**Background**
A rental firm lends spraying equipment to growers by the day. It wants an agricultural spraying multirotor drone, battery driven, that folds for transport. Users change daily: they drop it onto stubble, drag it through crops and leave chemical on it overnight.

**Goals**
- Carry 10 L of liquid and spray at least 3.5 L/min at 3 bar.
- Hover with a full tank on 3,700 W, for at least 8 minutes, with a fifth of the charge left.
- Keep enough lift to come down under control if one motor stops with the tank full.
- Let one gloved person unfold it without tools.
- Let nozzles that touch the crop give way and recover.
- Allow refilling from a can with nothing but the lid taken off.
- Allow a damaged arm, blade or landing leg to be replaced with hand tools.

**Constraints**
- Volume: 120 a year.
- Mass: at most 20 kg with batteries and an empty tank, and 30 kg at take-off.
- Width: it takes off from a trailer deck, so at most 2.3 m over the turning blades.
- Transport: folded, it stands in a bay 1.1 m by 1.1 m and 0.8 m high.
- Ground: everything except the landing gear stays 80 mm above the ground.
- Batteries: two of the firm's lithium-polymer packs in series, 44.4 V together. Each is 22.2 V, 16 Ah, 76 x 185 x 65 mm and 1.9 kg.
- Landing: it survives 2 g with a full tank.
- Environment: outdoor use, dust, spray drift, and a daily rinse with clean water.
- Maker: a light-alloy and plastics workshop that assembles by hand. It can't lay up or cut carbon laminate.

**Design reasoning**

**What a full tank asks of the rotors**

I plan on 17 kg with batteries and 10 kg of liquid. That weighs 27 x 9.81 = 265 N, or 44 N a rotor with six rotors. I size each rotor for 115 N, so full thrust is 690 N, 2.6 times the weight.

Four rotors are the obvious alternative. Within 2.3 m, with 90 mm between tips, they could be about 900 mm across and would hover on less power. But a four-rotor machine that loses one can't stay level. With six, the opposite rotor throttles back and the other four carry 265 / 4 = 66 N each. That decides it.

The motors sit on a 1,400 mm circle and turn 610 mm propellers. Neighbouring tips pass 90 mm apart, and the whole spans 2,010 mm.

**Folding without dragging the nozzles**

The nozzles hang under the motors, in the rotors' downwash, and reach 273 mm below the arm's axis. If an arm folded down at 350 mm from the centre, its nozzle would swing on a radius of 444 mm and pass about 30 mm above the ground, low enough to catch in stubble. So the arms fold level, about upright pivots, through 115 degrees and all the same way round. The folded machine covers about 920 x 820 mm.

One-piece propellers would spoil this. A folded motor stands 418 mm from the centre, so a propeller lying radially reaches 723 mm, and propellers lying crosswise would hit each other. Each blade therefore pivots and lies back along its arm in a foam holder.

The blade sets the fold's place. Its tip sweeps 305 mm from the motor, the latch's thumb tail ends 38 mm outboard of the fold, and 7 mm remain between them: 350 mm in all.

**The fold joint and its latch**

Full thrust bends the fold with 115 x 0.35 = 40 N m. A milled 6061 fork and knuckle carry this on a 6 mm shoulder screw. The ears' middles are 44.5 mm apart, so each takes about 0.9 kN.

A threaded sleeve would lock firmly, but it can be left half turned, and dried chemical fouls its thread. I use a sprung lever that clicks shut. On every second arm, peak rotor torque tries to open the joint with 3.4 / 0.025 = 136 N at the hook. The 39 N spring gives 39 x 9.5 / 24.5 = 15 N on the hook. Through its 5.5 degree wedge this becomes 15 / tan 5.5° = 156 N before friction helps. There is no second catch, so a hook that dirt holds up or a stalk lifts could let the arm swing toward its neighbour in flight. Each fork needs one that springs shut by itself over a fully seated hook, stays visibly up over any other and opens to a gloved hand; it adds a move per arm to the folding. Its pivot, spring and grip are still to be worked out, and so is how it tells a seated hook from a raised one when wear lets the hook sink by up to 24.5 x sin 3° = 1.3 mm.

**Arms and hub**

The inner arm is a 6061 tube, 30 x 1.2 mm. Where it leaves the hub it carries 115 x 0.553 = 64 N m, which makes 85 MPa. The outer arm is a bought carbon tube, 30 x 27 mm.

Clamping the arms under a single plate would pry at their screws and bend the plate. I use two 2.5 mm aluminium plates, 50 mm apart, with a milled seat between them for each arm. The 67 N m at the seat becomes a push and a pull of about 1.3 kN in the planes of the plates.

**Motor, bearings and blades**

| Per rotor | Needed | Available |
|---|---|---|
| Loaded hover, 3,800 rpm | 1.3 N m | 1.5 N m continuous |
| Full thrust, 6,200 rpm | 3.4 N m | 3.4 N m peak |

The motor drives the propeller directly. Its shaft runs in two 10 x 22 x 6 mm bearings. A circlip passes thrust to the lower one, and the upper one floats on a wave washer.

At full throttle a blade pulls with about 2.2 kN. Its moulded eye has a net section of (30 - 10.2) x 6.5 = 129 mm², so 17 MPa on average. The notch at the hole, bending, and fatigue in damp nylon must still be worked out, then proved by spinning. Hub and strap hold the pivot bush from both sides.

**Tank, packs and legs**

The tank hangs between the legs, under the hub. Its neck stands ahead of the hub and leans 35 degrees outward, so a funnel goes in with everything fitted. The packs lie on the tank's roof. Above the hub they would raise the centre of mass and crowd the antenna. Packs and pump sit toward the tail, so the rear rotors work an estimated 8% harder: about 1.4 N m against 1.5. On estimates, that 7% margin isn't shown: the rear motors' torque and heat must be measured in loaded hover, and the packs moved forward if they run over.

The tank's threaded inserts are pressed hot into closed bosses, so only the mouth and the outlet pierce its wall. They move as the moulding shrinks, so the parts screwed to them have wide holes under washers.

The legs are 20 x 1.2 mm tubes, leaning 20.5 degrees. A 2 g landing on one skid puts 265 N on each of its legs, at 142 mm from the socket's mouth. That makes 38 N m and 120 MPa. On a single leg it would be 240 MPa, close to yield, so the legs need a thicker wall, still to be sized.

**Liquid and wiring across the folds**

Each nozzle has a 1 mm orifice that passes 0.7 L/min at 3 bar, 4.2 L/min for six. The pump is rated at 5 L/min. A silicone joint carries each nozzle rod and bends up to 60 degrees when the crop pushes.

Two 12 AWG cores and a signal lead run inside each arm. Three loose turns store about 70 mm of slack, of which the fold uses 45. The 6 mm hose runs outside and crosses under the pivot. Hover takes 3,700 / 44.4 = 83 A, within the main plug's 110 A. Pulling this plug isolates the machine.

**How 120 a year shapes the pieces**

- Hub plates are cut by laser. Arm joints and motor mounts are milled, so a change needs no new tool.
- Shell and canopy are vacuum-formed with 4 degrees of draft.
- The tank is rotationally moulded in HDPE.
- Blades (1,440 a year), pod covers and leg fittings repeat enough to be injection-moulded in glass-filled nylon. The legs' seats are bored afterwards to remove their draft.
- Stators, magnet rings, bearings, controllers, pump, nozzles, avionics and carbon tubes are bought, the tubes ready cut and drilled.

**Building and repairing it**

The lower plate takes the arm seats, shell and distribution board, then the upper plate closes the hub. Landing gear and the equipped tank follow. Each arm is built on the bench with its motor and slides into its seat. Avionics and canopy come next, then the balanced propellers and the packs.

To change an arm, the fitter removes canopy and deck, unplugs the leads, frees the hose, takes out the tube's lock screw and loosens the seat. Legs are glued into their fittings, so a bent leg is replaced together with them and the tank clamp between them.

**Check against the brief**

| Target | Verdict |
|---|---|
| 10 L | Met by estimate: the tank has room for about 12 L |
| 3.5 L/min at 3 bar | 4.2 through the nozzles; pump flow at 3 bar to be tested |
| 3,700 W in loaded hover | To be tested: 6 x 1.3 x 398 = 3.1 kW at the shafts |
| 8 minutes | 0.8 x 710 Wh / 3,700 W = 9.2 minutes, if that power holds |
| One motor out | Lift met; yaw control to be tested. The other four need about 1.95 N m, above their continuous rating, so it must land at once |
| Unfolding, gloved, no tools | To be tested, once I've worked out how two hands move six arms together |
| Nozzles give way | To be tested |
| Refilling with nothing else removed | Met: only the lid comes off |
| Repair with hand tools | Met; a leg takes its fittings with it, and a blade its whole balanced propeller |
| 20 kg; 30 kg | Met: about 17 and 27 kg, though my first estimate was 15 kg empty |
| 2.3 m over blades | Met: 2,010 mm |
| Folded bay | Met: about 920 x 820 x 707 mm |
| 80 mm ground clearance | Met: the lowest hose is at about 110 mm |
| Firm's packs | Size met: two of 76 x 185 x 65 mm lie side by side. The model assumes QS8 sockets and 30C for 10 s, which the firm has yet to confirm |
| 2 g landing | Legs hold on one skid by calculation; little margin on one leg; whole machine to be tested |
| Dust, drift and rinsing; chemical left overnight | To be tested; seals, lamps and shell must first be checked against the firm's chemicals |

The weak spots are mine to own. Motors are open for cooling, with only bearing shields and varnish against water; they need sealed bearings and a coating that stands the daily rinse. The arms must be swung in together, because a folded motor lies where its neighbour's open arm would be. The foam holders must come off before flight. Spinning blades would strike a forgotten one, so each arm needs a switch that blocks arming while its holder is on but can't stop a motor in flight, at the cost of one more lead across the fold. Still to be worked out are how the switch feels a holder wherever along the tube it is pressed on, and how six switches share the flight controller's one free port. Full thrust uses all of the motor's peak torque and 3.4 x 649 = 2.2 kW at the shaft. Each controller draws at most 50 A, which at 44.4 V is also 2.2 kW and leaves nothing for losses, so full thrust needs nearly full packs and is to be tested. Six times 50 A is also all that the main plug takes, so either plug and current limit must grow or the 115 N come down.

The model that follows has neither the forks' second catches nor the holders' switches yet. Both needs are missed, and both hold up its release: I won't sign it for flight without these parts.

design.py (build123d, millimetres) builds the pieces and their assembly, and ends with product, the parts list, where each made piece names the folder of its shop programs. Its other words: bodies: what moves as one, the first standing still; joins: how the copies of a body hold; joints: a tree, each at 0 in the pose drawn; stops: copies that meet at the end of a range; springs: their two ends; cables: drawn only; order: each copy with the way it comes from, and how far; show: about six seconds of the product at work; yearly: how many are made in a year; spec: the ratings, loads, sizes and flows of such a product; drives: what moves each axis; tools: tool points with their payload; balances: it walks, flies, swims or balances. Part 1 of 4:

FILE: design.py
"""Six-rotor folding crop sprayer: 1,400 mm across the motors, 10 L tank, 17 kg with its batteries."""
import math
from functools import cache

from build123d import *


# ---- Layout. Hub sizes count from the arms' level; on an arm, x runs outward. The tail is toward -y.
ARMS = 6
ARM_Z = 475
MOTOR_R = 700
FOLD_R = 350
ARM_ANGLES = [360 / ARMS * k for k in range(ARMS)]
CORNER_ANGLES = [angle + 180 / ARMS for angle in ARM_ANGLES]
TAIL = 270
PITCH = {3: 0.5, 4: 0.7, 5: 0.8, 6: 1}
CLEAR = {3: 3.4, 4: 4.5, 5: 5.5, 6: 6.6}
NUT_SEAT = {3: 4.2, 4: 5.4}  # holes for self-clinching nuts
LEAD_IN = 0.5

# ---- Hub chassis
PLATE_T = 2.5
PLATE_GAP = 50
PLATE_FLAT = 150
CORNER_OUT = 8  # how much further out the six cut corners lie than the flats
PLATE_UNDER = -PLATE_GAP / 2 - PLATE_T
PLATE_TOP = PLATE_GAP / 2 + PLATE_T
HATCH_FLAT = 66
SEAT_START, SEAT_END, SEAT_D, SEAT_BORE = 85, 147, 34, 30.05
SEAT_RIB, SEAT_FILLET, SEAT_SLIT, SEAT_EAR_Y, SEAT_EAR_Z = 8, 5.5, 0.8, 25.5, 5.5
SEAT_SCREW_R, SEAT_NOTCH, SEAT_NOTCH_Z = (91, 127, 141), (97, 121), 18.5  # the inner top screw reaches on into the tube
PINCH_SCREWS = [(100, 22), (132, 22)]
END_POSTS = [(0, -146), (0, 146)]
CABLE_HOLES = [(0, -118), (-69, -40)]
GROMMET_HOLE = 20
MAIN_LEAD_D, PUMP_LEAD_D, SENSOR_LEAD_D = 6.5, 2.5, 3
MAIN_LEADS, PUMP_LEADS, SENSOR_LEADS = [(-3.6, 0), (3.6, 0)], [(-2, -3), (2, -3)], [(-2.5, 2), (2.5, 2)]  # where they pierce the two grommets
AERIAL_AT, AERIAL_HOLE, AERIAL_THREAD, AERIAL_STEM = [(122, 22), (-122, 22)], 6.5, 6, 8
AERIAL_BASE, AERIAL_L, AERIAL_LEAN = 12, 95, 25
CANOPY_POST_R, CANOPY_POST_H = 104, 40
DECK_SIZE, DECK_T, DECK_POST_H = (160, 124), 2, 10
DECK_POSTS = [(x, y) for x in (-64, 64) for y in (-50, 50)]
DECK_SLOT_Y = 52
DECK_TOP = PLATE_TOP + DECK_POST_H + DECK_T
BLOCK_ANGLES = [30, 150, 210, 330]
BLOCK_SCREW_R, BLOCK_SIDE_Z = 151, 18
PILOT_D = 2.4  # for 2.9 mm tapping screws

# ---- Distribution board and avionics
BOARD_FLAT, BOARD_T, BOARD_POST_H = 52, 2, 15
BOARD_POST_R = 50
BOARD_Z = -PLATE_GAP / 2 + BOARD_POST_H
XT60_R, XT60_PITCH = 38, 7.2  # the row of contacts of an XT60PW socket
XT60_SIZE = (15, 15.5, 8.2)
XT60_PINS = [(0, -XT60_PITCH / 2, 2.7), (0, XT60_PITCH / 2, 2.7)]
XT60_PLUG_L, PLUG_GRIP = 8, 0.02
XT30_AT, XT30_PITCH = [(14, 18), (-14, 18)], 5  # power module, pump regulator
XT30_SIZE = (10.2, 5.2, 9)
MAIN_PADS, MAIN_PAD_D, MAIN_PAD_HOLE = [(-15, -13), (15, -13)], 22, 6.3  # each 8 AWG lead ends in a 6 mm copper sleeve, which is soldered in
CONTROLLER_SIZE, POWER_MODULE_SIZE, RECEIVER_SIZE, REGULATOR_SIZE = (48, 72, 23), (40, 53, 16), (38, 52, 14), (47, 34, 24)
MODULE_X, REGULATOR_Y, CONTROLLER_PORTS = 54, 102, 7

# ---- Shell, canopy and mast
SKIN = 1.5
SKIN_DRAFT = 4
SKIN_ROUND = 6
SHELL_FLAT, SHELL_TOP = 163, 46
SHELL_BOTTOM = PLATE_UNDER - SKIN
SEAL_HOLE, SEAL_D, SEAL_GROOVE, SEAL_LIP = 36, 41, 4.8, 2
TAIL_SCREWS = [(u, v) for u in (-22, 22) for v in (-18, 18)]
SEALING_WASHER = 1
HEAD_ROOM = 9  # round the heads of the arm seats' screws; these holes drain the shell
STATUS_LENS, STATUS_HOLE = 6, 6.5
LIGHT_LENS, LIGHT_HOLE, LIGHT_PITCH, LIGHT_SIDE, LIGHT_Z = 5, 5.4, 7.5, 43, 4
CANOPY_RIM, CANOPY_SHOULDER = 41, 54
CANOPY_FLAT, CANOPY_ROUND = 166.5, 9
RIM_SEAL_W, RIM_SEAL_SQUEEZE = 8, 2.5
CROWN_FLAT = 114
CROWN_Z = PLATE_TOP + CANOPY_POST_H + SKIN
RIDGE = [(18, -120), (62, 35), (22, 116)]  # half of the raised panel, from tail to nose
RIDGE_Z, RIDGE_SLOPE = 75, 35
MAST_Y, MAST_HOLE = -100, 10.5
MAST_D, MAST_BORE, MAST_L = 6, 4, 120
MAST_FOOT_H, MAST_SEAT, MAST_STEM, MAST_STEM_L, MAST_RUN_OUT = 36, 20, 10, 11, 2
MAST_PILOT, MAST_PILOT_L, MAST_PILOT_HOLE, MAST_EXIT_Z, MAST_EXIT_ANGLE, MAST_EXIT_DEPTH = 8.5, 52, 9, -26, 30, 13
DISH_D, DISH_H, DISH_SEAT = 66, 20, 10
PUCK_D, PUCK_H = 62, 11

# ---- Arms and folds. Fold sizes count from the fold's face.
TUBE_D, TUBE_WALL, INNER_WALL = 30, 1.5, 1.2  # the walls of the carbon and the aluminium tube
TUBE_START = SEAT_START
SOCKET_D, SOCKET_BORE, WIRE_BORE = 35, 30.1, 22
FORK_END, FORK_HEAD, FORK_SEAT, FORK_PAD = -62, -12, -13, -18
KNUCKLE_END, KNUCKLE_HEAD, KNUCKLE_SEAT = 68, 27, 8
CROSS_BOLT_X, CROSS_HOLE = 44, 3.1
WIRE_EDGE, CONDUIT_D = 1.5, 10
BUNG_R, BUNG_L, BUNG_HOLE, BUNG_SQUEEZE = 100, 12, 7.5, 1.2
PIVOT_Y, PIVOT_D, PIVOT_PLAY, BARREL_R = 25, 6, 0.03, 7
SHOULDER_L, SHOULDER_THREAD, SHOULDER_END, SHOULDER_NECK = 50, 5, 9.5, 2.4  # ISO 7379, 6 x 50
BUSH_D, BUSH_L, BUSH_PLAY = 9, 6.1, 0.03
EAR_IN, EAR_OUT = 19.5, 25
KNUCKLE_H = EAR_IN - 1  # a nylon washer lies at each end
WING_L, WING_GAP, BARREL_FILLET = 12, 14, 4.5
EAR_ROUND = 6
FOLD_ANGLE = 115
RELIEF_X, RELIEF_Y = -BARREL_R * math.tan(math.radians(FOLD_ANGLE / 2)), 13.5  # the folded wing meets this face at its outer edge
LATCH_X, LATCH_Z, LATCH_W, LATCH_TOP = 12.5, 23.5, 10, 34
LATCH_TAIL_X, LATCH_TAIL_Z = 38, 44  # the thumb tail ends inboard of the circle that the blade tips sweep
LATCH_LIFT, LATCH_DROP = 10, 3  # degrees: to open, and in reserve for wear
HOOK_DEPTH, HOOK_LEAN, HOOK_RAMP = 3.5, 9, 33
LATCH_PIN, LATCH_PIN_SEAT, LATCH_HOLE = 4, 3.98, 4.05
CHEEK_L, CHEEK_W, CHEEK_TOP = 9, 18, 30
SPRING_X, SPRING_D, SPRING_WIRE, SPRING_COILS, SPRING_SEAT, SPRING_L, SPRING_FREE = 22, 7.5, 1.2, 5, 1.5, 13, 15.7  # 39 N as fitted
SPRING_Z, SPRING_HOLE = KNUCKLE_H - SPRING_SEAT, 8
LATCH_PAD = SPRING_Z + SPRING_L - SPRING_SEAT
HOLDER_R, HOLDER_T, HOLDER_W, HOLDER_TOP, HOLDER_LOBE = 462, 20, 78, 87, 26
TIE_R, CUT_TIE_R, FORK_TIE_R = (432, 600), 591, 320
TIE_TAIL, FORK_TIE_TAIL, FORK_TIE_ARMS = 24, 60, (4, 5)  # the two arms at the tail
HOSE_D, MAIN_HOSE_D, HOSE_BEND = 6, 8, 30
HOSE_Z = -(TUBE_D + HOSE_D) / 2

# ---- Motor pod. Sizes count from where the motor's axis meets the arm's.
POD_D, POD_BOTTOM, POD_TOP = 72, -18, 6
POD_END, POD_SEAT, POD_NECK = -88, -40, -37
POD_SPLIT = 0.5
SADDLE_W, SADDLE_EDGE = 48, 7
SADDLE_SCREWS = [(x, y) for x in (-80, -50) for y in (-19.5, 19.5)]
WAIST_X, WAIST_Y, WAIST_R = -65, 18.5, 12
NOSE_X, NOSE_W, NOSE_UNDER, NOSE_ROUND = 57, 38, -10, 13
LAMP_X, LAMP_POCKET, LAMP_H, LAMP_LEAD_Z = 46, (15, 26), 10, -8
NOTCH_W, NOTCH_TOP, SADDLE_RECESS = 7, -5, 6.5
BAY_D, BAY_LEDGE, BAY_TOP, LEDGE_R = 68, -1, 3, 8
PASSAGE_D, PASSAGE_Z = 17.5, -6  # an XT60 plug goes through
COVER_SCREW_R, COVER_H, COVER_WALL, COVER_TAP = 31, 4, 2.5, 8
ESC_SIZE, ESC_X, ESC_PLATE, ESC_SCREW_Y = (48, 32), -5, 2, 28.5
BULLET_X, BULLET_Z, BULLET_PITCH, BULLET_D, BULLET_PIN, BULLET_L = 4, -11.5, 6.5, 5.5, 3.5, 9  # the motor's three plugs
CARRIER_SCREW_R, PHASE_X, PHASE_HOLE = 20, 24, 8
SPIGOT_D, CARRIER_FLANGE = 28, 5
BEARING_BORE, BEARING_D, BEARING_W = 10, 22, 6  # 6900
STATOR_D, STATOR_BORE, STATOR_Z, STATOR_H, SLOTS, POLES = 62, 28, 15, 15, 24, 28
BEARING_Z = (BAY_TOP, STATOR_Z + STATOR_H - BEARING_W)
RING_D, RING_H = 70, 17
RING_Z = STATOR_Z + (STATOR_H - RING_H) / 2
BELL_BOTTOM, BELL_CEILING, BELL_TOP, BELL_BOSS, BELL_BOSS_D = 9.5, 34, 37, 40, 30
VENT_R, VENT_W, VENTS = 25, 9, 6
SHAFT_SEAT, SHAFT_HEAD, SHAFT_HEAD_H, SHAFT_END = 12, 15, 2, 0.5
CLIP_GROOVE, CLIP_SLOT, CLIP_T = 9.6, 1.1, 1  # DIN 471, 10 x 1
PRESS, GLUE_GAP = 0.035, 0.04
# Each bearing is pressed by one ring only: the lower into its seat (M7), the upper onto its journal (m5). The other rings slide (H7, f5).
BEARING_SEAT, JOURNAL, SLIDING_SEAT, SLIDING_JOURNAL = BEARING_D - 0.01, BEARING_BORE + 0.01, BEARING_D + 0.02, BEARING_BORE - 0.02
BEARING_SPRING = (21.6, 17.8, 0.3, 1.2)  # outside, inside, sheet and working height of a wave washer

# ---- Propeller
PROP_D = 610
BLADE_PIVOT = 24
BLADE_L = PROP_D / 2 - BLADE_PIVOT
ROOT_R, ROOT_T, ROOT_L, ROOT_HOLE = 15, 6.5, 18, 10.2
HUB_BASE, HUB_END_R, HUB_WAIST_R = 5, 11, 16
HUB_BLOCK = (30, 2 * (BLADE_PIVOT - ROOT_R - 0.5))
HUB_SCREW_X, HUB_HOLE = 11, 4.2
SHIM_D, SHIM_T, BLADE_SPRING = 16, 0.5, (16, 10.2, 0.2, 0.8)
HUB_GAP = ROOT_T + 2 * SHIM_T + BLADE_SPRING[3]
BLADE_BUSH_D, BLADE_BUSH_BORE, BLADE_SPIGOT, BLADE_SPIGOT_L = 10, 5.1, 7, 2.7
BLADE_SEAT = BELL_BOSS + HUB_BASE
BLADE_Z = BLADE_SEAT + SHIM_T + ROOT_T / 2
STRAP_Z, STRAP_T = BLADE_SEAT + HUB_GAP, 3
BLADE_OVER = 2  # how far a blade folds past the arm's line
# along the blade, chord, pitch angle, thickness, rise, camber
BLADE_ROWS = [(10, 26, 0, 5.6, 0, 0), (20, 26.5, 0.5, 5.6, 0, 0), (32, 30, 9, 5.3, 0, 0.3), (48, 37, 18, 4.7, 0.3, 1), (72, 45, 20, 4.4, 1.5, 1.6), (105, 45, 15.5, 4, 3.7, 1.7),
              (150, 39.5, 11.5, 3.4, 6.8, 1.5), (210, 30, 8.5, 2.7, 11, 1), (250, 24, 7.5, 2.2, 14, 0.8), (270, 20, 7, 1.9, 15.5, 0.6), (BLADE_L, 14, 6.5, 1.6, 16.3, 0.4)]
HOLDER_SLOT_Z, HOLDER_SLOT, HOLDER_SLOT_ANGLE, HOLDER_MOUTH = BLADE_Z + 13.6, 1.5, 8, 7  # the blade is 2.4 thick there

# ---- Nozzles
NOZZLE_TOP = POD_BOTTOM - COVER_H
NOZZLE_FLANGE_D, NOZZLE_FLANGE, NOZZLE_BODY_D, NOZZLE_BODY = 37, 4, 23, 20
NOZZLE_SCREW_Y, NOZZLE_PORT = 14.5, 12
PORT_SEAT, PORT_THREAD, PORT_TAP = 12, 6, 7
BARB_L, BARB_CONE, BARB_STEP, BARB_GRIP, ROOT_BARB_D = 10, 3, 0.5, 0.2, 10  # on the root and on the rod
JOINT_D, JOINT_FREE = (20, 14), 11  # the silicone joint: its two ends, and the length that bends
JOINT_L, JOINT_TOP = 2 * BARB_L + JOINT_FREE, NOZZLE_TOP - NOZZLE_BODY
JOINT_SWING = 60
BAND_W, BAND_T, BAND_SQUEEZE = 7, 0.6, 0.4  # ear clamps
ROD_D, ROD_BORE, ROD_L, ROD_CHAMFER, ROD_NOSE_D, ROD_NOSE = 8, 4, 156, 0.7, 6.6, 2.5
ROD_THREAD, ROD_SEAL, ROD_SQUEEZE = 11, 1.5, 0.3  # M8 x 1 and a flat seal at the nozzle
ROD_TOP = JOINT_TOP - BARB_L - JOINT_FREE
NOZZLE_Z = ROD_TOP - ROD_L - ROD_SEAL + ROD_SQUEEZE

# ---- Landing gear
LEG_D, LEG_WALL, LEG_BORE = 20, 1.2, 20.1
LEG_CORE = 19  # the legs' seats are moulded under size and bored
DRAFT = 0.6  # on the moulded fittings
LEG_LEAN, LEG_Y = 20.5, 80
SKID_X, SKID_L, CAP_D, CAP_L, CAP_WALL = 280, 564, 40, 15, 3
SKID_Z = CAP_D / 2
SLEEVE_D, SLEEVE_BORE, SLEEVE_L = 39, 19, 156
FITTING_D = 28
LEG_START, LEG_L, LEG_BOLT = 12, 434, 22
LEG_REACH = (ARM_Z + PLATE_UNDER - SKID_Z) / math.cos(math.radians(LEG_LEAN))  # along the leg, from skid to plate
LEG_TOP_X = SKID_X - LEG_REACH * math.sin(math.radians(LEG_LEAN))
LEG_SCREWS = [(-24, 0), (-8, -21), (-8, 21)]
LEG_FLANGE, LEG_WASHER, LEG_SOCKET_L, LEG_FLOOR = 4.5, 0.8, 50, 3
TEE_L, TEE_H, TEE_D = 44, 48, 27
LEG_TIES = (315, 355)  # along the left rear leg; they hold the riser hose, and the flow meter with it

# ---- Tank, batteries and pump, from the floor
TANK_WALL, TANK_ROUND = 3, 24
TANK_TOP, TANK_BOTTOM, TANK_SIDE = 326, 166, 170
TANK_BAND = (232, 280)
TANK_TOP_HALF, TANK_KEEL_HALF = 114, 50
TANK_TAIL, TANK_TAIL_CUT = -198, 56
TANK_NOSE, TANK_NOSE_HALF, TANK_WAIST, TANK_CHIN = 250, 60, 80, (-135, 283)
NECK_Y, NECK_Z, NECK_LEAN = 230, 353, 35  # the mouth lies ahead of the hub and leans away from it
NECK_D, NECK_L, NECK_PITCH, NECK_MOUTH, NECK_THREAD, NECK_BLEND = 60, 62, 3, 50, 16, 3
GROOVE_R, GROOVE_DEPTH = 40, 5  # ways for the battery straps
OUTLET_Y, OUTLET_D, OUTLET_HOLE, OUTLET_LIP = -155, 20, 25, 2
INSERT_SIZES, INSERT_WELL = {4: (8, 11), 6: (14, 13)}, 1  # the body's diameter under its knurl, and its length; room below it for the melt
TRAY_HOLE, PUMP_FOOT_BORE, RADAR_HOLE = 7, 6, 5.5  # wide round their M4 screws, as the inserts move with the tank's shrinkage
WIDE_WASHER, PLAIN_WASHER = (12, 4.3, 1.6), (9, 4.3, 0.8)  # DIN 7349 and ISO 7089 M4 over those holes: outside, bore and thickness
TANK_BOLT_Y, TANK_BOLT_Z, TANK_LUG, TANK_WASHER = 56, 258, 8, 1.6
COLLAR_H, COLLAR_SCREW, COLLAR_EARS, LUG_SLOT = 26, 18, 11, 9
TRAY_T, TRAY_HALF, TRAY_FRONT, TRAY_BACK, TRAY_TIP = 3, 95, 28, -190, -246
TRAY_Z = TANK_TOP
TRAY_SCREWS = [(x, y) for x in (-87, 87) for y in (-118, 12)]
PACK_SIZE, PACK_X, PACK_Y = (76, 185, 65), 42, -80
STRAP_Y, WEB_W, WEB_T = (-152, -20), 20, 2
MAIN_PLUG_Y, MAIN_PLUG_SCREW = -226, 19
PUMP_FEET = [(x, z) for x in (-42, 42) for z in (-34, 34)]
PUMP_Z, PUMP_OUT, PUMP_D, PUMP_FOOT = 245, 33, 54, 7
PUMP_PORT_Z, PUMP_PORT_X = -86, 42
RADAR_Y, RADAR_Z, RADAR_SCREW_X, RADAR_EAR = -80, 172, 32, 3
RADAR_PAD, RADAR_PAD_ROUND = (50, -140, -42), 8  # half its width, its tail and its nose
METER_AT, METER_L = (-188, -130, 176), 50
MANIFOLD_R, MANIFOLD_H, MANIFOLD_SCREW = 26, 16, 18

UP = (Align.CENTER, Align.CENTER, Align.MIN)
DOWN = (Align.CENTER, Align.CENTER, Align.MAX)
CUT = Mode.SUBTRACT
TAPER = math.tan(math.radians(DRAFT))


def polar(radius, angle):
    return radius * math.cos(math.radians(angle)), radius * math.sin(math.radians(angle))


def level(z):
    return Plane.XY.offset(z)


def outline(points, plane=Plane.XZ, radius=0):
    """A polygon on a plane; on XZ it is the half section of a round piece."""
    with BuildSketch(plane) as sketch:
        Polygon(*points, align=None)
        if radius:
            fillet(sketch.vertices(), radius)
    return sketch.sketch


def holes(plane, spots, d, depth):
    """Round holes from a plane down into the piece."""
    with Locations(*[plane.location * Pos(*spot) for spot in spots]):
        Cylinder(d / 2, depth, align=DOWN, mode=CUT)


def tapped(plane, spots, d, depth):
    """Blind threads, with the core hole three pitches deeper."""
    holes(plane, spots, d, depth)
    holes(plane, spots, d - PITCH[d], depth + 3 * PITCH[d])


def cored(plane, d, depth):
    """A moulded hole from a plane down into the piece; it has the diameter d at its bottom."""
    with Locations(plane):
        Cone(d / 2, d / 2 + depth * TAPER, depth, align=DOWN, mode=CUT)


def lead_in(plane, spots, d, width=LEAD_IN):
    with Locations(*[plane.location * Pos(*spot) for spot in spots]):
        Cone(d / 2 - width, d / 2 + width, 2 * width, align=DOWN, mode=CUT)


def rounded_block(faces, radius, inset=0):
    """The block within faces (point, outward normal), all edges rounded; with an inset, the room inside its wall."""
    with BuildPart() as block:
        Box(900, 900, 900)
        for point, normal in faces:
            split(bisect_by=Plane(Vector(point) - Vector(normal).normalized() * radius, z_dir=normal), keep=Keep.BOTTOM)
        offset(amount=radius - inset)
    return block.part


def facets(flat, z, rise):
    """Twelve faces round the hub that pass through height z, with normals that rise by an angle."""
    sides = [(a, flat) for a in ARM_ANGLES] + [(a, flat + CORNER_OUT) for a in CORNER_ANGLES]
    return [((*polar(out, a), z), (*polar(math.cos(math.radians(rise)), a), math.sin(math.radians(rise)))) for a, out in sides]


def wall(angle, z=0):
    """The outside of the shell's wall at a flat or a cut corner: x runs along it and y up."""
    out = SHELL_FLAT + CORNER_OUT * (angle in CORNER_ANGLES) - (SHELL_TOP - z) * math.tan(math.radians(SKIN_DRAFT))
    normal = (*polar(math.cos(math.radians(SKIN_DRAFT)), angle), -math.sin(math.radians(SKIN_DRAFT)))
    return Plane((*polar(out, angle), z), (*polar(1, angle + 90), 0), normal)


def turned_by(angle, x, y):
    return tuple(Vector(x, y).rotate(Axis.Z, angle))[:2]


SEAT_HOLES = [(r, 0) for r in SEAT_SCREW_R]
LOCK_SCREWS = [polar(SEAT_SCREW_R[0], a) for a in ARM_ANGLES]
OUTER_SEAT_SCREWS = [polar(r, a) for a in ARM_ANGLES for r in SEAT_SCREW_R[1:]]
SEAT_SCREWS = LOCK_SCREWS + OUTER_SEAT_SCREWS
CANOPY_POSTS = [polar(CANOPY_POST_R, a) for a in ARM_ANGLES]
BOARD_POSTS = [polar(BOARD_POST_R, a) for a in BLOCK_ANGLES]
BLOCK_SCREWS = [polar(BLOCK_SCREW_R, a) for a in BLOCK_ANGLES]
MANIFOLD_SCREWS = [(0, -MANIFOLD_SCREW), (0, MANIFOLD_SCREW)]
LEGS = [(side, y) for side in (1, -1) for y in (-LEG_Y, LEG_Y)]
LEG_POSTS = [(side * (LEG_TOP_X + LEG_SCREWS[0][0]), y) for side, y in LEGS]
LEG_NUTS = [(side * (LEG_TOP_X + u), y + v) for side, y in LEGS for u, v in LEG_SCREWS[1:]]
ARM_MOUTHS = [Plane((*polar(SHELL_FLAT, a), 0), z_dir=(*polar(1, a), 0)) for a in ARM_ANGLES]
LIGHT_WALLS = [wall(TAIL - 30, LIGHT_Z).location * Pos(LIGHT_SIDE, 0), wall(TAIL + 30, LIGHT_Z).location * Pos(-LIGHT_SIDE, 0)]
LIGHT_LENSES = [(LIGHT_PITCH * (k - 1.5), 0) for k in range(4)]
COVER_SCREWS = [polar(COVER_SCREW_R, 45 + 90 * k) for k in range(4)]
CARRIER_SCREWS = [polar(CARRIER_SCREW_R, 45 + 90 * k) for k in range(4)]
SADDLE_WAIST = [(WAIST_X, side * (WAIST_Y + WAIST_R)) for side in (-1, 1)]
POD_BOLT = [(WAIST_X, 0)]  # through cap, tube and mount: it sets the rotor's axis upright
ESC_SCREWS = [(0, -ESC_SCREW_Y), (0, ESC_SCREW_Y)]
NOZZLE_SCREWS = [(0, -NOZZLE_SCREW_Y), (0, NOZZLE_SCREW_Y)]
HUB_SCREWS = [(-HUB_SCREW_X, 0), (HUB_SCREW_X, 0)]
BLADE_PIVOTS = [(0, BLADE_PIVOT), (0, -BLADE_PIVOT)]
MAIN_PLUG_SCREWS = [(-MAIN_PLUG_SCREW, MAIN_PLUG_Y), (MAIN_PLUG_SCREW, MAIN_PLUG_Y)]
CENTRE = [(0, 0)]
FILLER = Plane((0, NECK_Y, NECK_Z), (0, *polar(1, -NECK_LEAN)), (0, *polar(1, 90 - NECK_LEAN)))
# The tank's threaded inserts: each plane's z points out of the wall.
SIDE_INSERTS = [Plane((side * TANK_SIDE, math.copysign(TANK_BOLT_Y, y), TANK_BOLT_Z), z_dir=(side, 0, 0)) for side, y in LEGS]
TRAY_INSERTS = [Plane((x, y, TANK_TOP)) for x, y in TRAY_SCREWS]
PUMP_INSERTS = [Plane((x, TANK_TAIL, PUMP_Z + z), z_dir=(0, -1, 0)) for x, z in PUMP_FEET]
RADAR_INSERTS = [Plane((x, RADAR_Y, RADAR_Z), z_dir=(0, 0, -1)) for x in (-RADAR_SCREW_X, RADAR_SCREW_X)]
SMALL_INSERTS = TRAY_INSERTS + PUMP_INSERTS + RADAR_INSERTS


# ======== Hub
def plate_outline(flat, corner_out, radius):
    with BuildSketch() as sketch:
        RegularPolygon(flat, ARMS, major_radius=False, rotation=30)
        if corner_out:
            RegularPolygon(flat + corner_out, ARMS, major_radius=False, mode=Mode.INTERSECT)
        fillet(sketch.vertices(), radius)
    return sketch.sketch


def plate_window(angle, inner):
    """Between two arms."""
    with BuildSketch() as sketch:
        with Locations(Rot(0, 0, angle)):
            Polygon((inner, 20 - inner / 3), (135, -25), (135, 25), (inner, inner / 3 - 20), align=None)
        fillet(sketch.vertices(), 6)
    return sketch.sketch


def seat_windows():
    """Beside each arm seat; those of the upper plate let a key reach the pinch screws."""
    with BuildSketch() as sketch:
        with PolarLocations(116, ARMS):
            with GridLocations(0, 40, 1, 2):
                RectangleRounded(46, 21, 6)
    return sketch.sketch


def make_lower_plate():
    top = level(PLATE_T)
    with BuildPart() as plate:
        extrude(plate_outline(PLATE_FLAT, CORNER_OUT, 8), PLATE_T)
        with BuildSketch():  # lightening holes
            add(seat_windows())
            add(plate_window(TAIL - 180, 82))
            with PolarLocations(58, ARMS):
                RectangleRounded(40, 28, 10)
        extrude(amount=PLATE_T, mode=CUT)
        holes(top, BOARD_POSTS, CLEAR[3], PLATE_T)
        holes(top, SEAT_SCREWS + LEG_POSTS + END_POSTS, CLEAR[4], PLATE_T)
        holes(top, LEG_NUTS, NUT_SEAT[4], PLATE_T)
        holes(top, MANIFOLD_SCREWS, NUT_SEAT[3], PLATE_T)
        holes(top, CABLE_HOLES, GROMMET_HOLE + 7, PLATE_T)
    return plate.part


def make_upper_plate():
    top = level(PLATE_T)
    with BuildPart() as plate:
        extrude(plate_outline(PLATE_FLAT, CORNER_OUT, 8), PLATE_T)
        with BuildSketch():
            add(plate_outline(HATCH_FLAT, 0, 12))
            add(seat_windows())
            add(plate_window(TAIL, 112))  # for the lamps' leads
        extrude(amount=PLATE_T, mode=CUT)
        holes(top, CANOPY_POSTS + DECK_POSTS + BLOCK_SCREWS, CLEAR[3], PLATE_T)
        holes(top, SEAT_SCREWS + LEG_POSTS + END_POSTS, CLEAR[4], PLATE_T)
        holes(top, [(0, MAST_Y)], MAST_PILOT_HOLE, PLATE_T)
    return plate.part


def make_arm_seat():
    """A slit sleeve with a rib to each plate: it turns the arm's bending into a push on the upper plate and a pull on the lower."""
    with BuildPart() as seat:
        with BuildSketch(Plane.YZ.offset(SEAT_START)) as section:
            Circle(SEAT_D / 2)
            Rectangle(SEAT_RIB, PLATE_GAP)
            Rectangle(SEAT_EAR_Y, 2 * SEAT_EAR_Z, align=(Align.MIN, Align.CENTER))
            fillet(section.vertices().filter_by(lambda v: abs(math.hypot(v.X, v.Y) - SEAT_D / 2) < 0.01 and abs(v.Y) > 1), SEAT_FILLET)
            Circle(SEAT_BORE / 2, mode=CUT)
            Rectangle(SEAT_EAR_Y, SEAT_SLIT, align=(Align.MIN, Align.CENTER), mode=CUT)
        extrude(amount=SEAT_END - SEAT_START)
        with Locations((sum(SEAT_NOTCH) / 2, 0, SEAT_NOTCH_Z)):  # room for the canopy post's screw
            Box(SEAT_NOTCH[1] - SEAT_NOTCH[0], SEAT_D, PLATE_GAP, align=UP, mode=CUT)
        lead_in(facing(SEAT_END, 1), CENTRE, SEAT_BORE)
        holes(level(PLATE_GAP / 2), SEAT_HOLES, 4, PLATE_GAP)
        holes(level(SEAT_EAR_Z + 1), PINCH_SCREWS, CLEAR[3], SEAT_EAR_Z + 1)
        holes(Plane.XY, PINCH_SCREWS, 3, SEAT_EAR_Z + 1)
    return seat.part


def make_wall_block():
    """Hangs under a corner of the upper plate and takes a screw through the shell."""
    inside = wall(CORNER_ANGLES[0], BLOCK_SIDE_Z).offset(-SKIN)
    inside = Plane(Pos(-BLOCK_SCREW_R, 0, -PLATE_GAP / 2) * Rot(0, 0, -CORNER_ANGLES[0]) * inside.location)
    with BuildPart() as block:
        with BuildSketch():
            with Locations((9, 0)):
                RectangleRounded(30, 14, 3)
        extrude(amount=-14)
        split(bisect_by=inside, keep=Keep.BOTTOM)
        holes(Plane.XY, CENTRE, PILOT_D, 14)
        holes(inside, CENTRE, PILOT_D, 10)
    return block.part


def make_avionics_deck():
    with BuildPart() as deck:
        with BuildSketch():
            RectangleRounded(*DECK_SIZE, 12)
            with GridLocations(0, 2 * DECK_SLOT_Y, 1, 2):
                SlotOverall(70, 12, mode=CUT)
        extrude(amount=DECK_T)
        holes(level(DECK_T), DECK_POSTS, CLEAR[3], DECK_T)
    return deck.part


def board_outline():
    return plate_outline(BOARD_FLAT, 0, 4)


def make_distribution_board():
    top = level(BOARD_T)
    with BuildPart() as board:
        extrude(board_outline(), BOARD_T)
        holes(top, BOARD_POSTS, 3.2, BOARD_T)
        holes(top, [turned_by(a, XT60_R + x, y) for a in ARM_ANGLES for x, y, d in XT60_PINS], XT60_PINS[0][2], BOARD_T)
        holes(top, [(x + side * XT30_PITCH / 2, y) for x, y in XT30_AT for side in (-1, 1)], 1.8, BOARD_T)
        holes(top, MAIN_PADS, MAIN_PAD_HOLE, BOARD_T)
    return board.part


@cache
def shell_form(inset):
    return rounded_block([*facets(SHELL_FLAT, SHELL_TOP, -SKIN_DRAFT), ((0, 0, SHELL_BOTTOM), (0, 0, -1)), ((0, 0, SHELL_TOP + 30), (0, 0, 1))], SKIN_ROUND, inset)


def leg_flange_outline(margin=0):
    with BuildSketch() as sketch:
        Polygon(*[(u, v) for u, v in (LEG_SCREWS[0], LEG_SCREWS[1], (9, -8), (9, 8), LEG_SCREWS[2])], align=None)
        offset(amount=6.5 + margin)
    return sketch.sketch


def make_hub_shell():
    floor = level(PLATE_UNDER + 1)
    with BuildPart() as shell:
        add(shell_form(0))
        add(shell_form(SKIN), mode=CUT)
        split(bisect_by=level(SHELL_TOP), keep=Keep.BOTTOM)
        with BuildSketch(level(PLATE_UNDER + 3)):  # the leg sockets bear on the plate itself
            with Locations(*[Location((side * LEG_TOP_X, y), 90 - 90 * side) for side, y in LEGS]):
                add(leg_flange_outline(1))
        extrude(amount=-6, mode=CUT)
        holes(floor, SEAT_SCREWS, HEAD_ROOM, 4)
        holes(floor, BOARD_POSTS + MANIFOLD_SCREWS, CLEAR[3], 4)
        holes(floor, END_POSTS, CLEAR[4], 4)
        holes(floor, CABLE_HOLES, GROMMET_HOLE, 4)
        holes(floor, AERIAL_AT, AERIAL_HOLE, 4)
        for mouth in ARM_MOUTHS:
            holes(mouth, CENTRE, SEAL_HOLE, 12)
        for angle in BLOCK_ANGLES:
            holes(wall(angle, BLOCK_SIDE_Z).offset(1), CENTRE, CLEAR[3], 4)
        holes(wall(TAIL).offset(1), TAIL_SCREWS, CLEAR[3], 4)
        holes(wall(TAIL).offset(1), CENTRE, STATUS_HOLE, 4)
        for place in LIGHT_WALLS:
            holes(Plane(place).offset(1), LIGHT_LENSES, LIGHT_HOLE, 4)
    return shell.part


@cache
def canopy_form(inset):
    foot = ((0, 0, CANOPY_RIM - 30), (0, 0, -1))
    slope = 90 - math.degrees(math.atan2(CROWN_Z - CANOPY_SHOULDER, CANOPY_FLAT - CROWN_FLAT))
    rim = RIDGE + [(-x, y) for x, y in reversed(RIDGE)]
    rise = 1 / math.tan(math.radians(RIDGE_SLOPE))
    flanks = [((*a, RIDGE_Z), ((b[1] - a[1]) / math.dist(a, b), (a[0] - b[0]) / math.dist(a, b), rise)) for a, b in zip(rim, rim[1:] + rim[:1])]
    with BuildPart() as form:
        add(rounded_block([*facets(CANOPY_FLAT, CANOPY_RIM, SKIN_DRAFT), *facets(CROWN_FLAT, CROWN_Z, slope), ((0, 0, CROWN_Z), (0, 0, 1)), foot], CANOPY_ROUND, inset))
        add(rounded_block([*flanks, ((0, 0, RIDGE_Z), (0, 0, 1)), ((0, 0, CANOPY_SHOULDER - 4), (0, 0, -1))], SKIN_ROUND, inset))
    return form.part


def make_canopy():
    with BuildPart() as canopy:
        add(canopy_form(0))
        add(canopy_form(SKIN), mode=CUT)
        split(bisect_by=level(CANOPY_RIM), keep=Keep.TOP)
        holes(level(CROWN_Z + 1), CANOPY_POSTS, CLEAR[3], 4)
        holes(level(RIDGE_Z + 1), [(0, MAST_Y)], MAST_HOLE, 4)
    return canopy.part


def make_rim_seal():
    """A sponge strip in the canopy's shoulder; the shell's rim sinks into it"""
    with BuildPart() as seal:
        add(canopy_form(SKIN))
        split(bisect_by=level(SHELL_TOP - RIM_SEAL_SQUEEZE), keep=Keep.TOP)
        extrude(plate_outline(CANOPY_FLAT - SKIN - RIM_SEAL_W, CORNER_OUT, SKIN_ROUND), RIDGE_Z, mode=CUT)
    return seal.part


def make_arm_seal():
    """Squeezed 0.2 on the tube and 0.2 in the shell's hole; the groove is wide because the wall leans."""
    bore, neck, lip, half = TUBE_D / 2 - 0.2, SEAL_HOLE / 2 + 0.2, SEAL_D / 2, SEAL_GROOVE / 2
    side = [(neck, half), (lip, half), (lip, half + SEAL_LIP - 1), (lip - 1, half + SEAL_LIP), (bore + LEAD_IN, half + SEAL_LIP), (bore, half + SEAL_LIP - LEAD_IN)]
    with BuildPart() as seal:
        revolve(outline(side + [(r, -z) for r, z in reversed(side)]), Axis.Z)
    return seal.part


MAST_STEM_PROFILE = [(MAST_PILOT / 2 - 1, -MAST_PILOT_L), (MAST_PILOT / 2, 1 - MAST_PILOT_L), (MAST_PILOT / 2, -MAST_STEM_L), (MAST_STEM / 2, 0.7 - MAST_STEM_L), (MAST_STEM / 2, 0), (11, 0)]
MAST_CONE_PROFILE = [(11, 3), (8, 6), (5.5, MAST_FOOT_H - 1), (4.5, MAST_FOOT_H)]
MAST_EXIT = Plane((0, 0, MAST_EXIT_Z), z_dir=(0, *polar(1, MAST_EXIT_ANGLE - 90))).offset(MAST_EXIT_DEPTH)
DISH_PROFILE = [(4.5, 0), (5.5, 6), (13, DISH_H - 6), (DISH_D / 2, DISH_H - 2.5), (DISH_D / 2, DISH_H)]


def make_mast_foot():
    """A nut holds it on the canopy; its pilot reaches down into the upper plate, so that a knock doesn't bend the thin canopy."""
    with BuildPart() as foot:
        revolve(outline([(0, -MAST_PILOT_L), *MAST_STEM_PROFILE, *MAST_CONE_PROFILE, (0, MAST_FOOT_H)]), Axis.Z)
        holes(level(MAST_FOOT_H), CENTRE, MAST_BORE, MAST_FOOT_H + MAST_PILOT_L)
        holes(MAST_EXIT, CENTRE, MAST_BORE - 0.2, MAST_EXIT_DEPTH)  # the lead leaves toward the flight controller
        holes(level(MAST_FOOT_H), CENTRE, MAST_D + 0.1, MAST_SEAT)
        lead_in(level(MAST_FOOT_H), CENTRE, MAST_D + 0.1)
    return foot.part


def make_tube(d, bore, length):
    with BuildPart() as tube:
        Cylinder(d / 2, length, align=UP)
        holes(level(length), CENTRE, bore, length)
    return tube.part


def make_antenna_dish():
    with BuildPart() as dish:
        revolve(outline([(0, 0), *DISH_PROFILE, (0, DISH_H)]), Axis.Z)
        holes(level(DISH_H), CENTRE, MAST_BORE, DISH_H)
        holes(level(DISH_SEAT), CENTRE, MAST_D + 0.1, DISH_SEAT)
        lead_in(Plane(Plane.XY.origin, z_dir=(0, 0, -1)), CENTRE, MAST_D + 0.1)
    return dish.part


# ======== Arms and folds
INNER_TUBE_L = FOLD_R + FORK_SEAT - TUBE_START
INNER_TUBE_BOLT, INNER_TUBE_LOCK, LOCK_HOLE = FOLD_R - CROSS_BOLT_X - TUBE_START, SEAT_SCREW_R[0] - TUBE_START, 4.2
OUTER_TUBE_L = MOTOR_R + POD_SEAT - FOLD_R - KNUCKLE_SEAT


def across(x, z=0):
    """A plane beside an arm, from which holes run across it."""
    return Plane((x, -SOCKET_D, z), z_dir=(0, -1, 0))


def facing(x, way):
    """A plane square to an arm that faces outward (1) or inward (-1)."""
    return Plane((x, 0, 0), (0, way, 0), (way, 0, 0))


def make_inner_tube():
    with BuildPart() as tube:
        with BuildSketch(Plane.YZ):
            Circle(TUBE_D / 2)
            Circle(TUBE_D / 2 - INNER_WALL, mode=CUT)
        extrude(amount=INNER_TUBE_L)
        holes(across(INNER_TUBE_BOLT), CENTRE, CROSS_HOLE, 2 * SOCKET_D)
        holes(level(TUBE_D), [(INNER_TUBE_LOCK, 0)], LOCK_HOLE, TUBE_D)
    return tube.part


def make_tube_bung():
    """Closed-cell foam, slit to go over the leads; the tube squeezes it shut and spray from the fold stays out of the hub"""
    radius = TUBE_D / 2 - INNER_WALL + BUNG_SQUEEZE
    with BuildPart() as bung:
        with BuildSketch():
            Circle(radius)
            Circle(BUNG_HOLE / 2, mode=CUT)
            Rectangle(radius, 0.5, align=(Align.MIN, Align.CENTER), mode=CUT)
        extrude(amount=BUNG_L)
    return bung.part


def make_fold_fork():
    side, far = SOCKET_D / 2 + 0.5, PIVOT_Y + BARREL_R
    with BuildPart() as fork:
        with BuildSketch(Plane.YZ.offset(FORK_HEAD)) as head:
            Polygon((-side, -11), (-9, -EAR_OUT), (far, -EAR_OUT), (far, EAR_OUT), (-9, EAR_OUT), (-side, 11), align=None)
            fillet(head.vertices().filter_by(lambda v: v.X < 0), 6)
        extrude(amount=BARREL_R - FORK_HEAD)
        fillet(fork.edges().filter_by(Axis.Z).filter_by(lambda edge: edge.center().Y > far - 0.1).sort_by(Axis.X)[-1], EAR_ROUND)
        for x, y in ((0, -side - 10), (RELIEF_X, RELIEF_Y)):  # between the ears: the fold's face, and the barrel's room
            with BuildSketch(Plane.YZ.offset(x)):
                with Locations((y, 0)):
                    RectangleRounded(80, 2 * EAR_IN, 3.5, align=(Align.MIN, Align.CENTER))
            extrude(amount=30, mode=CUT)
        with BuildSketch(Plane.YZ.offset(FORK_PAD)):  # a pad backs the stop for the folded arm
            with Locations((RELIEF_Y - 3, 0)):
                RectangleRounded(far - RELIEF_Y + 3, 2 * EAR_IN + 6, 3, align=(Align.MIN, Align.CENTER))
            Circle(SOCKET_D / 2)
            offset(amount=10.5)
            offset(amount=-10.5)
        extrude(amount=FORK_HEAD - FORK_PAD)
        with BuildSketch(Plane.YZ.offset(FORK_END)):
            Circle(SOCKET_D / 2)
        extrude(amount=FORK_PAD - FORK_END)
        holes(facing(FORK_END, -1), CENTRE, SOCKET_BORE, FORK_SEAT - FORK_END)
        holes(facing(FORK_END, -1), CENTRE, WIRE_BORE, -FORK_END)
        lead_in(facing(FORK_END, -1), CENTRE, SOCKET_BORE)
        lead_in(facing(0, 1), CENTRE, WIRE_BORE, WIRE_EDGE)
        holes(level(EAR_OUT), [(0, PIVOT_Y)], PIVOT_D, 2 * EAR_OUT)
        holes(level(EAR_OUT), [(0, PIVOT_Y)], BUSH_D, EAR_OUT)
        holes(across(-CROSS_BOLT_X), CENTRE, CROSS_HOLE, 2 * SOCKET_D)
    return fork.part


def make_fold_knuckle():
    side = SOCKET_D / 2 + 0.5
    with BuildPart() as knuckle:
        with BuildSketch(Plane.YZ):
            RectangleRounded(2 * side, 2 * KNUCKLE_H, 8)
        extrude(amount=KNUCKLE_HEAD)
        with BuildSketch(level(-KNUCKLE_H)) as wing:  # the barrel round the pivot, and the wing that meets the stop
            with Locations((0, PIVOT_Y)):
                Circle(BARREL_R)
            Rectangle(WING_L, PIVOT_Y + BARREL_R, align=(Align.MIN, Align.MIN))
            Rectangle(LATCH_X + CHEEK_L / 2, side, align=(Align.MIN, Align.MIN))
            fillet(wing.vertices().sort_by_distance((0, PIVOT_Y - BARREL_R, 0))[0], BARREL_FILLET)
        extrude(amount=2 * KNUCKLE_H)
        with BuildSketch(Plane.YZ):  # two lugs, whose corners clear those of the fork
            RectangleRounded(2 * (PIVOT_Y + BARREL_R), 2 * KNUCKLE_H, 2.5)
            with Locations((side + 1, 0)):
                RectangleRounded(30, WING_GAP, 5.5, align=(Align.MIN, Align.CENTER), mode=CUT)
        extrude(amount=KNUCKLE_END, both=True, mode=Mode.INTERSECT)
        with BuildSketch(Plane.YZ.offset(KNUCKLE_HEAD)):
            Circle(SOCKET_D / 2)
        extrude(amount=KNUCKLE_END - KNUCKLE_HEAD)
        with BuildSketch(level(KNUCKLE_H)):  # cheeks for the latch
            with Locations((LATCH_X, 0)):
                RectangleRounded(CHEEK_L, CHEEK_W, 1)
                Rectangle(CHEEK_L, LATCH_W + 0.4, mode=CUT)
        extrude(amount=CHEEK_TOP - KNUCKLE_H)
        holes(facing(KNUCKLE_END, 1), CENTRE, SOCKET_BORE, KNUCKLE_END - KNUCKLE_SEAT)
        holes(facing(KNUCKLE_END, 1), CENTRE, WIRE_BORE, KNUCKLE_END)
        lead_in(facing(KNUCKLE_END, 1), CENTRE, SOCKET_BORE)
        lead_in(facing(0, -1), CENTRE, WIRE_BORE, WIRE_EDGE)
        holes(level(KNUCKLE_H), [(0, PIVOT_Y)], PIVOT_D, 2 * KNUCKLE_H)
        holes(level(KNUCKLE_H), [(SPRING_X, 0)], SPRING_HOLE, SPRING_SEAT)
        holes(across(LATCH_X, LATCH_Z), CENTRE, LATCH_PIN_SEAT, 2 * SOCKET_D)
        holes(across(CROSS_BOLT_X), CENTRE, CROSS_HOLE, 2 * SOCKET_D)
    return knuckle.part


def rocker_toe(ahead, angle):
    """A corner of the latch's foot, which meets the knuckle when the latch has turned by an angle."""
    along, across_pin = polar(1, angle)
    return LATCH_X + ahead, LATCH_Z - (LATCH_Z - KNUCKLE_H - ahead * across_pin) / along


def make_fold_latch():
    """The spring drives the hook down behind the fork's upper ear until it has drawn the fold tight. Its face is a wedge of 5.5 degrees to
    its path, which locks itself; the spring alone holds it against the rotor's peak torque. A ramp lifts it as the arm closes."""
    lean, under = math.tan(math.radians(HOOK_LEAN)), EAR_OUT + 3.2
    tip = (FORK_HEAD - HOOK_DEPTH * lean, EAR_OUT - HOOK_DEPTH)
    nose = (tip[0] - 1.2 - (HOOK_DEPTH + 2.5) / math.tan(math.radians(HOOK_RAMP)), EAR_OUT + 2.5)
    heel, toe, pad_end = rocker_toe(-4, -LATCH_DROP), rocker_toe(4, LATCH_LIFT), SPRING_X + SPRING_HOLE / 2 + 1
    inside = [(FORK_HEAD + (under - EAR_OUT) * lean, under), (heel[0], under), (toe[0], LATCH_PAD)]
    rounded = [(pad_end + 1, 37), (LATCH_X, LATCH_TOP), (FORK_HEAD - 4, LATCH_TOP)]
    tail = [(LATCH_TAIL_X, LATCH_TAIL_Z), (LATCH_TAIL_X - 1.5, LATCH_TAIL_Z + 3)]
    with BuildPart() as latch:
        with BuildSketch(Plane.XZ) as side:
            Polygon(nose, (tip[0] - 1.2, tip[1]), tip, *inside[:2], heel, toe, inside[2], (pad_end, LATCH_PAD), rounded[0], *tail, (19, 37), *rounded[1:], align=None)
            fillet([side.vertices().sort_by_distance((*corner, 0))[0] for corner in inside], 1.7)
            fillet([side.vertices().sort_by_distance((*corner, 0))[0] for corner in rounded], 4)
            fillet(side.vertices().sort_by(Axis.X)[-2:], 1)
            with Locations((LATCH_X, LATCH_Z)):
                Circle(LATCH_HOLE / 2, mode=CUT)
        extrude(amount=LATCH_W / 2, both=True)
        holes(level(LATCH_PAD + SPRING_SEAT), [(SPRING_X, 0)], SPRING_HOLE, SPRING_SEAT + 2)
    return latch.part


def make_fold_bush():
    """It slides in the upper ear, so that the nut sets the fold's friction and takes up its end play."""
    with BuildPart() as bush:
        add(make_tube(BUSH_D - BUSH_PLAY, PIVOT_D, BUSH_L))
        chamfer(bush.edges().filter_by(GeomType.CIRCLE).group_by(SortBy.RADIUS)[-1].sort_by(Axis.Z)[0], 0.3)
    return bush.part


def make_latch_spring():
    return make_tube(SPRING_D, SPRING_D - 2 * SPRING_WIRE, SPRING_L)


def make_blade_holder():
    """Foam that grips the arm; the blades swing in from the sides through flared mouths, and its two slits pinch them."""
    half = HOLDER_W / 2
    with BuildPart() as holder:
        with BuildSketch(Plane.YZ) as face:
            Polygon((-half, HOLDER_TOP), (-half, 22), (-HOLDER_LOBE + 4, 2), (HOLDER_LOBE - 4, 2), (half, 22), (half, HOLDER_TOP), align=None)
            fillet(face.vertices().filter_by(lambda v: v.Y > 10), 10)
            Circle(HOLDER_LOBE)
            Circle(TUBE_D / 2 - 0.5, mode=CUT)
            Polygon((-9, 0), (-12, -HOLDER_LOBE), (12, -HOLDER_LOBE), (9, 0), align=None, mode=CUT)
            for side in (-1, 1):
                with Locations(Location((side * BLADE_PIVOT, HOLDER_SLOT_Z), 90 - 90 * side - HOLDER_SLOT_ANGLE)):
                    SlotOverall(36, HOLDER_SLOT, mode=CUT)
                    Polygon((8, 0), (half - BLADE_PIVOT + 2, -HOLDER_MOUTH / 2), (half - BLADE_PIVOT + 2, HOLDER_MOUTH / 2), align=None, mode=CUT)
        extrude(amount=HOLDER_T / 2, both=True)
    return holder.part

# ======== Motor pods
def saddle_outline(side, x):
    """Half of the socket that pinches the tube: the cap's for side 1."""
    half, radius = SADDLE_W / 2, SOCKET_D / 2
    touch = math.degrees(math.atan2(SADDLE_EDGE, half) + math.acos(radius / math.hypot(half, SADDLE_EDGE)))
    u, v = polar(radius, touch)
    with BuildSketch(Plane.YZ.offset(x)) as sketch:
        with BuildLine():
            Polyline((-u, side * v), (-half, side * SADDLE_EDGE), (-half, side * POD_SPLIT), (half, side * POD_SPLIT), (half, side * SADDLE_EDGE), (u, side * v))
            ThreePointArc((u, side * v), (0, side * radius), (-u, side * v))
        make_face()
    return sketch.sketch


def pod_plan(nose):
    """The pod from above: the round body, the neck toward the arm and the lamp's nose."""
    with BuildSketch() as sketch:
        Circle(POD_D / 2)
        with Locations((POD_NECK, 0)):
            Rectangle(-POD_NECK, SADDLE_W, align=(Align.MIN, Align.CENTER))
        if nose:
            RectangleRounded(NOSE_X, NOSE_W, NOSE_ROUND, align=(Align.MIN, Align.CENTER))
        fillet(sketch.vertices().filter_by(lambda v: abs(math.hypot(v.X, v.Y) - POD_D / 2) < 0.01 and abs(v.Y) > 1), 6.5)
    return sketch.sketch


def make_motor_mount():
    under = Plane((0, 0, POD_BOTTOM), (1, 0, 0), (0, 0, -1))
    with BuildPart() as mount:
        with BuildSketch(level(POD_BOTTOM)):
            add(pod_plan(False))
        extrude(amount=NOSE_UNDER - POD_BOTTOM)
        with BuildSketch(level(NOSE_UNDER)):
            add(pod_plan(True))
        extrude(amount=POD_TOP - NOSE_UNDER)
        extrude(saddle_outline(-1, POD_END), POD_NECK - POD_END, dir=(1, 0, 0))
        holes(facing(POD_END, -1), CENTRE, TUBE_D, POD_SEAT - POD_END)
        holes(Plane.XY, SADDLE_WAIST, 2 * WAIST_R, -POD_BOTTOM)
        for bottom, top, ledges in ((POD_BOTTOM, BAY_LEDGE, []), (BAY_LEDGE, BAY_TOP, [(0, -COVER_SCREW_R), (0, COVER_SCREW_R)])):
            with BuildSketch(level(bottom)) as bay:  # the controller's bay, with bosses for the cover, and two ledges that take the controller's screws and its heat
                Circle(BAY_D / 2)
                for spot in COVER_SCREWS + ledges:
                    with Locations(spot):
                        Circle(LEDGE_R if spot in ledges else 4, mode=CUT)
                fillet(bay.vertices().filter_by(lambda v: abs(math.hypot(v.X, v.Y) - BAY_D / 2) < 0.01 and abs(v.Y) > 1), 4.5)
            extrude(amount=top - bottom, mode=CUT)
        with BuildSketch(level(BAY_TOP)):  # the lamp's pocket
            with Locations((LAMP_X, 0)):
                RectangleRounded(*LAMP_POCKET, 4.5)
        extrude(amount=NOSE_UNDER - BAY_TOP, mode=CUT)
        with BuildSketch(level(POD_BOTTOM)):  # a notch for the lamp's lead
            with Locations((POD_D / 2, 0)):
                Rectangle(12, NOTCH_W)
        extrude(amount=NOTCH_TOP - POD_BOTTOM, mode=CUT)
        holes(facing(POD_SEAT, -1), [(0, PASSAGE_Z)], PASSAGE_D, 10)
        holes(level(POD_TOP), CENTRE, SPIGOT_D, POD_TOP - BAY_TOP)
        lead_in(level(POD_TOP), CENTRE, SPIGOT_D)
        holes(level(POD_TOP), CARRIER_SCREWS, CLEAR[3], POD_TOP - BAY_TOP)
        holes(level(POD_TOP), [(PHASE_X, 0)], PHASE_HOLE, POD_TOP - BAY_TOP)
        holes(level(POD_TOP), ESC_SCREWS, 3, POD_TOP - BAY_LEDGE)
        holes(Plane.XY, SADDLE_SCREWS, 3, -POD_BOTTOM)
        holes(Plane.XY, POD_BOLT, CROSS_HOLE, -POD_BOTTOM)
        tapped(under, COVER_SCREWS, 3, COVER_TAP)
    return mount.part


def make_mount_cap():
    with BuildPart() as cap:
        extrude(saddle_outline(1, POD_END), POD_NECK - POD_SPLIT - POD_END, dir=(1, 0, 0))
        holes(facing(POD_END, -1), CENTRE, TUBE_D, POD_SEAT - POD_END)
        holes(level(SOCKET_D / 2), SADDLE_WAIST, 2 * WAIST_R, SOCKET_D / 2)
        holes(level(SOCKET_D / 2), SADDLE_SCREWS + POD_BOLT, CLEAR[3], SOCKET_D / 2)
        holes(level(SOCKET_D / 2), SADDLE_SCREWS, SADDLE_RECESS, SOCKET_D / 2 - SADDLE_EDGE)
    return cap.part


def make_pod_cover():
    """Its rim lies on z = 0; the two tall bosses take the nozzle's screws."""
    radius, floor, draft = POD_D / 2, COVER_WALL - COVER_H, 0.15
    with BuildPart() as cover:
        revolve(outline([(0, -COVER_H), (radius - 2 * draft, -COVER_H), (radius, 0), (radius - COVER_WALL, 0), (radius - COVER_WALL - draft, floor), (0, floor)]), Axis.Z)
        fillet(cover.faces().sort_by(Axis.Z)[0].edges(), 1.5)
        fillet(cover.faces().filter_by(Plane.XY).sort_by(Axis.Z)[1].edges(), 0.8)
        with Locations(*[(x, y, floor) for x, y in COVER_SCREWS]):
            Cone(3.6 + draft, 3.6, -floor, align=UP)
        with Locations(*[(x, y, floor) for x, y in NOZZLE_SCREWS]):
            Cone(3.2 + draft, 3.2, 5.5, align=UP)
        holes(Plane.XY, COVER_SCREWS, CLEAR[3], COVER_H)
        holes(level(COVER_H), NOZZLE_SCREWS, PILOT_D, 2 * COVER_H)
    return cover.part


CARRIER_TOP = STATOR_Z + STATOR_H
CARRIER_SHOULDER = 19.5  # bears on the lower outer ring, and on the wave washer under the upper one
UPPER_SEAT_DEPTH = BEARING_W + BEARING_SPRING[3]
CARRIER_BELOW = [(SPIGOT_D / 2 - 0.02 - LEAD_IN, BAY_TOP), (SPIGOT_D / 2 - 0.02, BAY_TOP + LEAD_IN), (SPIGOT_D / 2 - 0.02, POD_TOP), (POD_D / 2, POD_TOP), (POD_D / 2, POD_TOP + 2)]
CARRIER_ABOVE = [(25, POD_TOP + CARRIER_FLANGE), (STATOR_BORE / 2 + 1.5, POD_TOP + CARRIER_FLANGE), (STATOR_BORE / 2 + 1.5, STATOR_Z), ((STATOR_BORE - GLUE_GAP) / 2, STATOR_Z),
                 ((STATOR_BORE - GLUE_GAP) / 2, CARRIER_TOP - 1), (STATOR_BORE / 2 - LEAD_IN, CARRIER_TOP)]


def make_stator_carrier():
    flange = level(POD_TOP + CARRIER_FLANGE)
    with BuildPart() as carrier:
        revolve(outline([(0, BAY_TOP), *CARRIER_BELOW, *CARRIER_ABOVE, (0, CARRIER_TOP)]), Axis.Z)
        holes(level(CARRIER_TOP), CENTRE, CARRIER_SHOULDER, CARRIER_TOP)
        holes(level(BAY_TOP + BEARING_W), CENTRE, BEARING_SEAT, BEARING_W)
        holes(level(CARRIER_TOP), CENTRE, SLIDING_SEAT, UPPER_SEAT_DEPTH)
        lead_in(level(CARRIER_TOP), CENTRE, SLIDING_SEAT)
        lead_in(Plane((0, 0, BAY_TOP), z_dir=(0, 0, -1)), CENTRE, BEARING_SEAT)
        holes(flange, CARRIER_SCREWS, 3, CARRIER_FLANGE)
        holes(flange, [(PHASE_X, 0)], PHASE_HOLE, CARRIER_FLANGE)
    return carrier.part


BELL_INSIDE = [(RING_D / 2 + 0.4, BELL_BOTTOM), (RING_D / 2 + 0.03, BELL_BOTTOM + 1), (RING_D / 2 + 0.03, RING_Z + RING_H), (RING_D / 2 - 1.5, RING_Z + RING_H), (RING_D / 2 - 1.5, BELL_CEILING)]
BELL_OUTSIDE = [(BELL_BOSS_D / 2, BELL_BOSS), (BELL_BOSS_D / 2 + 3, BELL_TOP), (POD_D / 2 - 1.5, BELL_TOP), (POD_D / 2, BELL_TOP - 1.5), (POD_D / 2, BELL_BOTTOM)]


def make_rotor_bell():
    with BuildPart() as bell:
        revolve(outline([*BELL_INSIDE, (0, BELL_CEILING), (0, BELL_BOSS), *BELL_OUTSIDE]), Axis.Z)
        holes(level(BELL_BOSS), CENTRE, SHAFT_SEAT, BELL_BOSS - BELL_CEILING)
        lead_in(level(BELL_BOSS), CENTRE, SHAFT_SEAT)
        holes(level(BELL_BOSS), HUB_SCREWS, 4, BELL_BOSS - BELL_CEILING)
        with BuildSketch(level(BELL_CEILING)):  # cooling windows
            with PolarLocations(0, VENTS):
                SlotArc(Edge.make_circle(VENT_R, start_angle=-12, end_angle=12), VENT_W)
        extrude(amount=BELL_BOSS - BELL_CEILING, mode=CUT)
    return bell.part


SHAFT_PROFILE = [(SLIDING_JOURNAL / 2 - LEAD_IN, SHAFT_END), (SLIDING_JOURNAL / 2, SHAFT_END + LEAD_IN), (SLIDING_JOURNAL / 2, BEARING_Z[1] - LEAD_IN), (JOURNAL / 2, BEARING_Z[1]),
                 (JOURNAL / 2, CARRIER_TOP), (SHAFT_SEAT / 2 - 0.1, CARRIER_TOP),
                 (SHAFT_SEAT / 2 - 0.1, BELL_CEILING - LEAD_IN), ((SHAFT_SEAT + PRESS) / 2, BELL_CEILING), ((SHAFT_SEAT + PRESS) / 2, BELL_BOSS), (SHAFT_HEAD / 2 - 0.02, BELL_BOSS),
                 (SHAFT_HEAD / 2 - 0.02, BELL_BOSS + SHAFT_HEAD_H - LEAD_IN), (SHAFT_HEAD / 2 - 0.02 - LEAD_IN, BELL_BOSS + SHAFT_HEAD_H)]


def make_rotor_shaft():
    """Its head takes the bell's thrust and centres the propeller hub."""
    with BuildPart() as shaft:
        revolve(outline([(0, SHAFT_END), *SHAFT_PROFILE, (0, BELL_BOSS + SHAFT_HEAD_H)]), Axis.Z)
        revolve(outline([(CLIP_GROOVE / 2, BAY_TOP), (CLIP_GROOVE / 2, BAY_TOP - CLIP_SLOT), (BEARING_BORE, BAY_TOP - CLIP_SLOT), (BEARING_BORE, BAY_TOP)]), Axis.Z, mode=CUT)
    return shaft.part
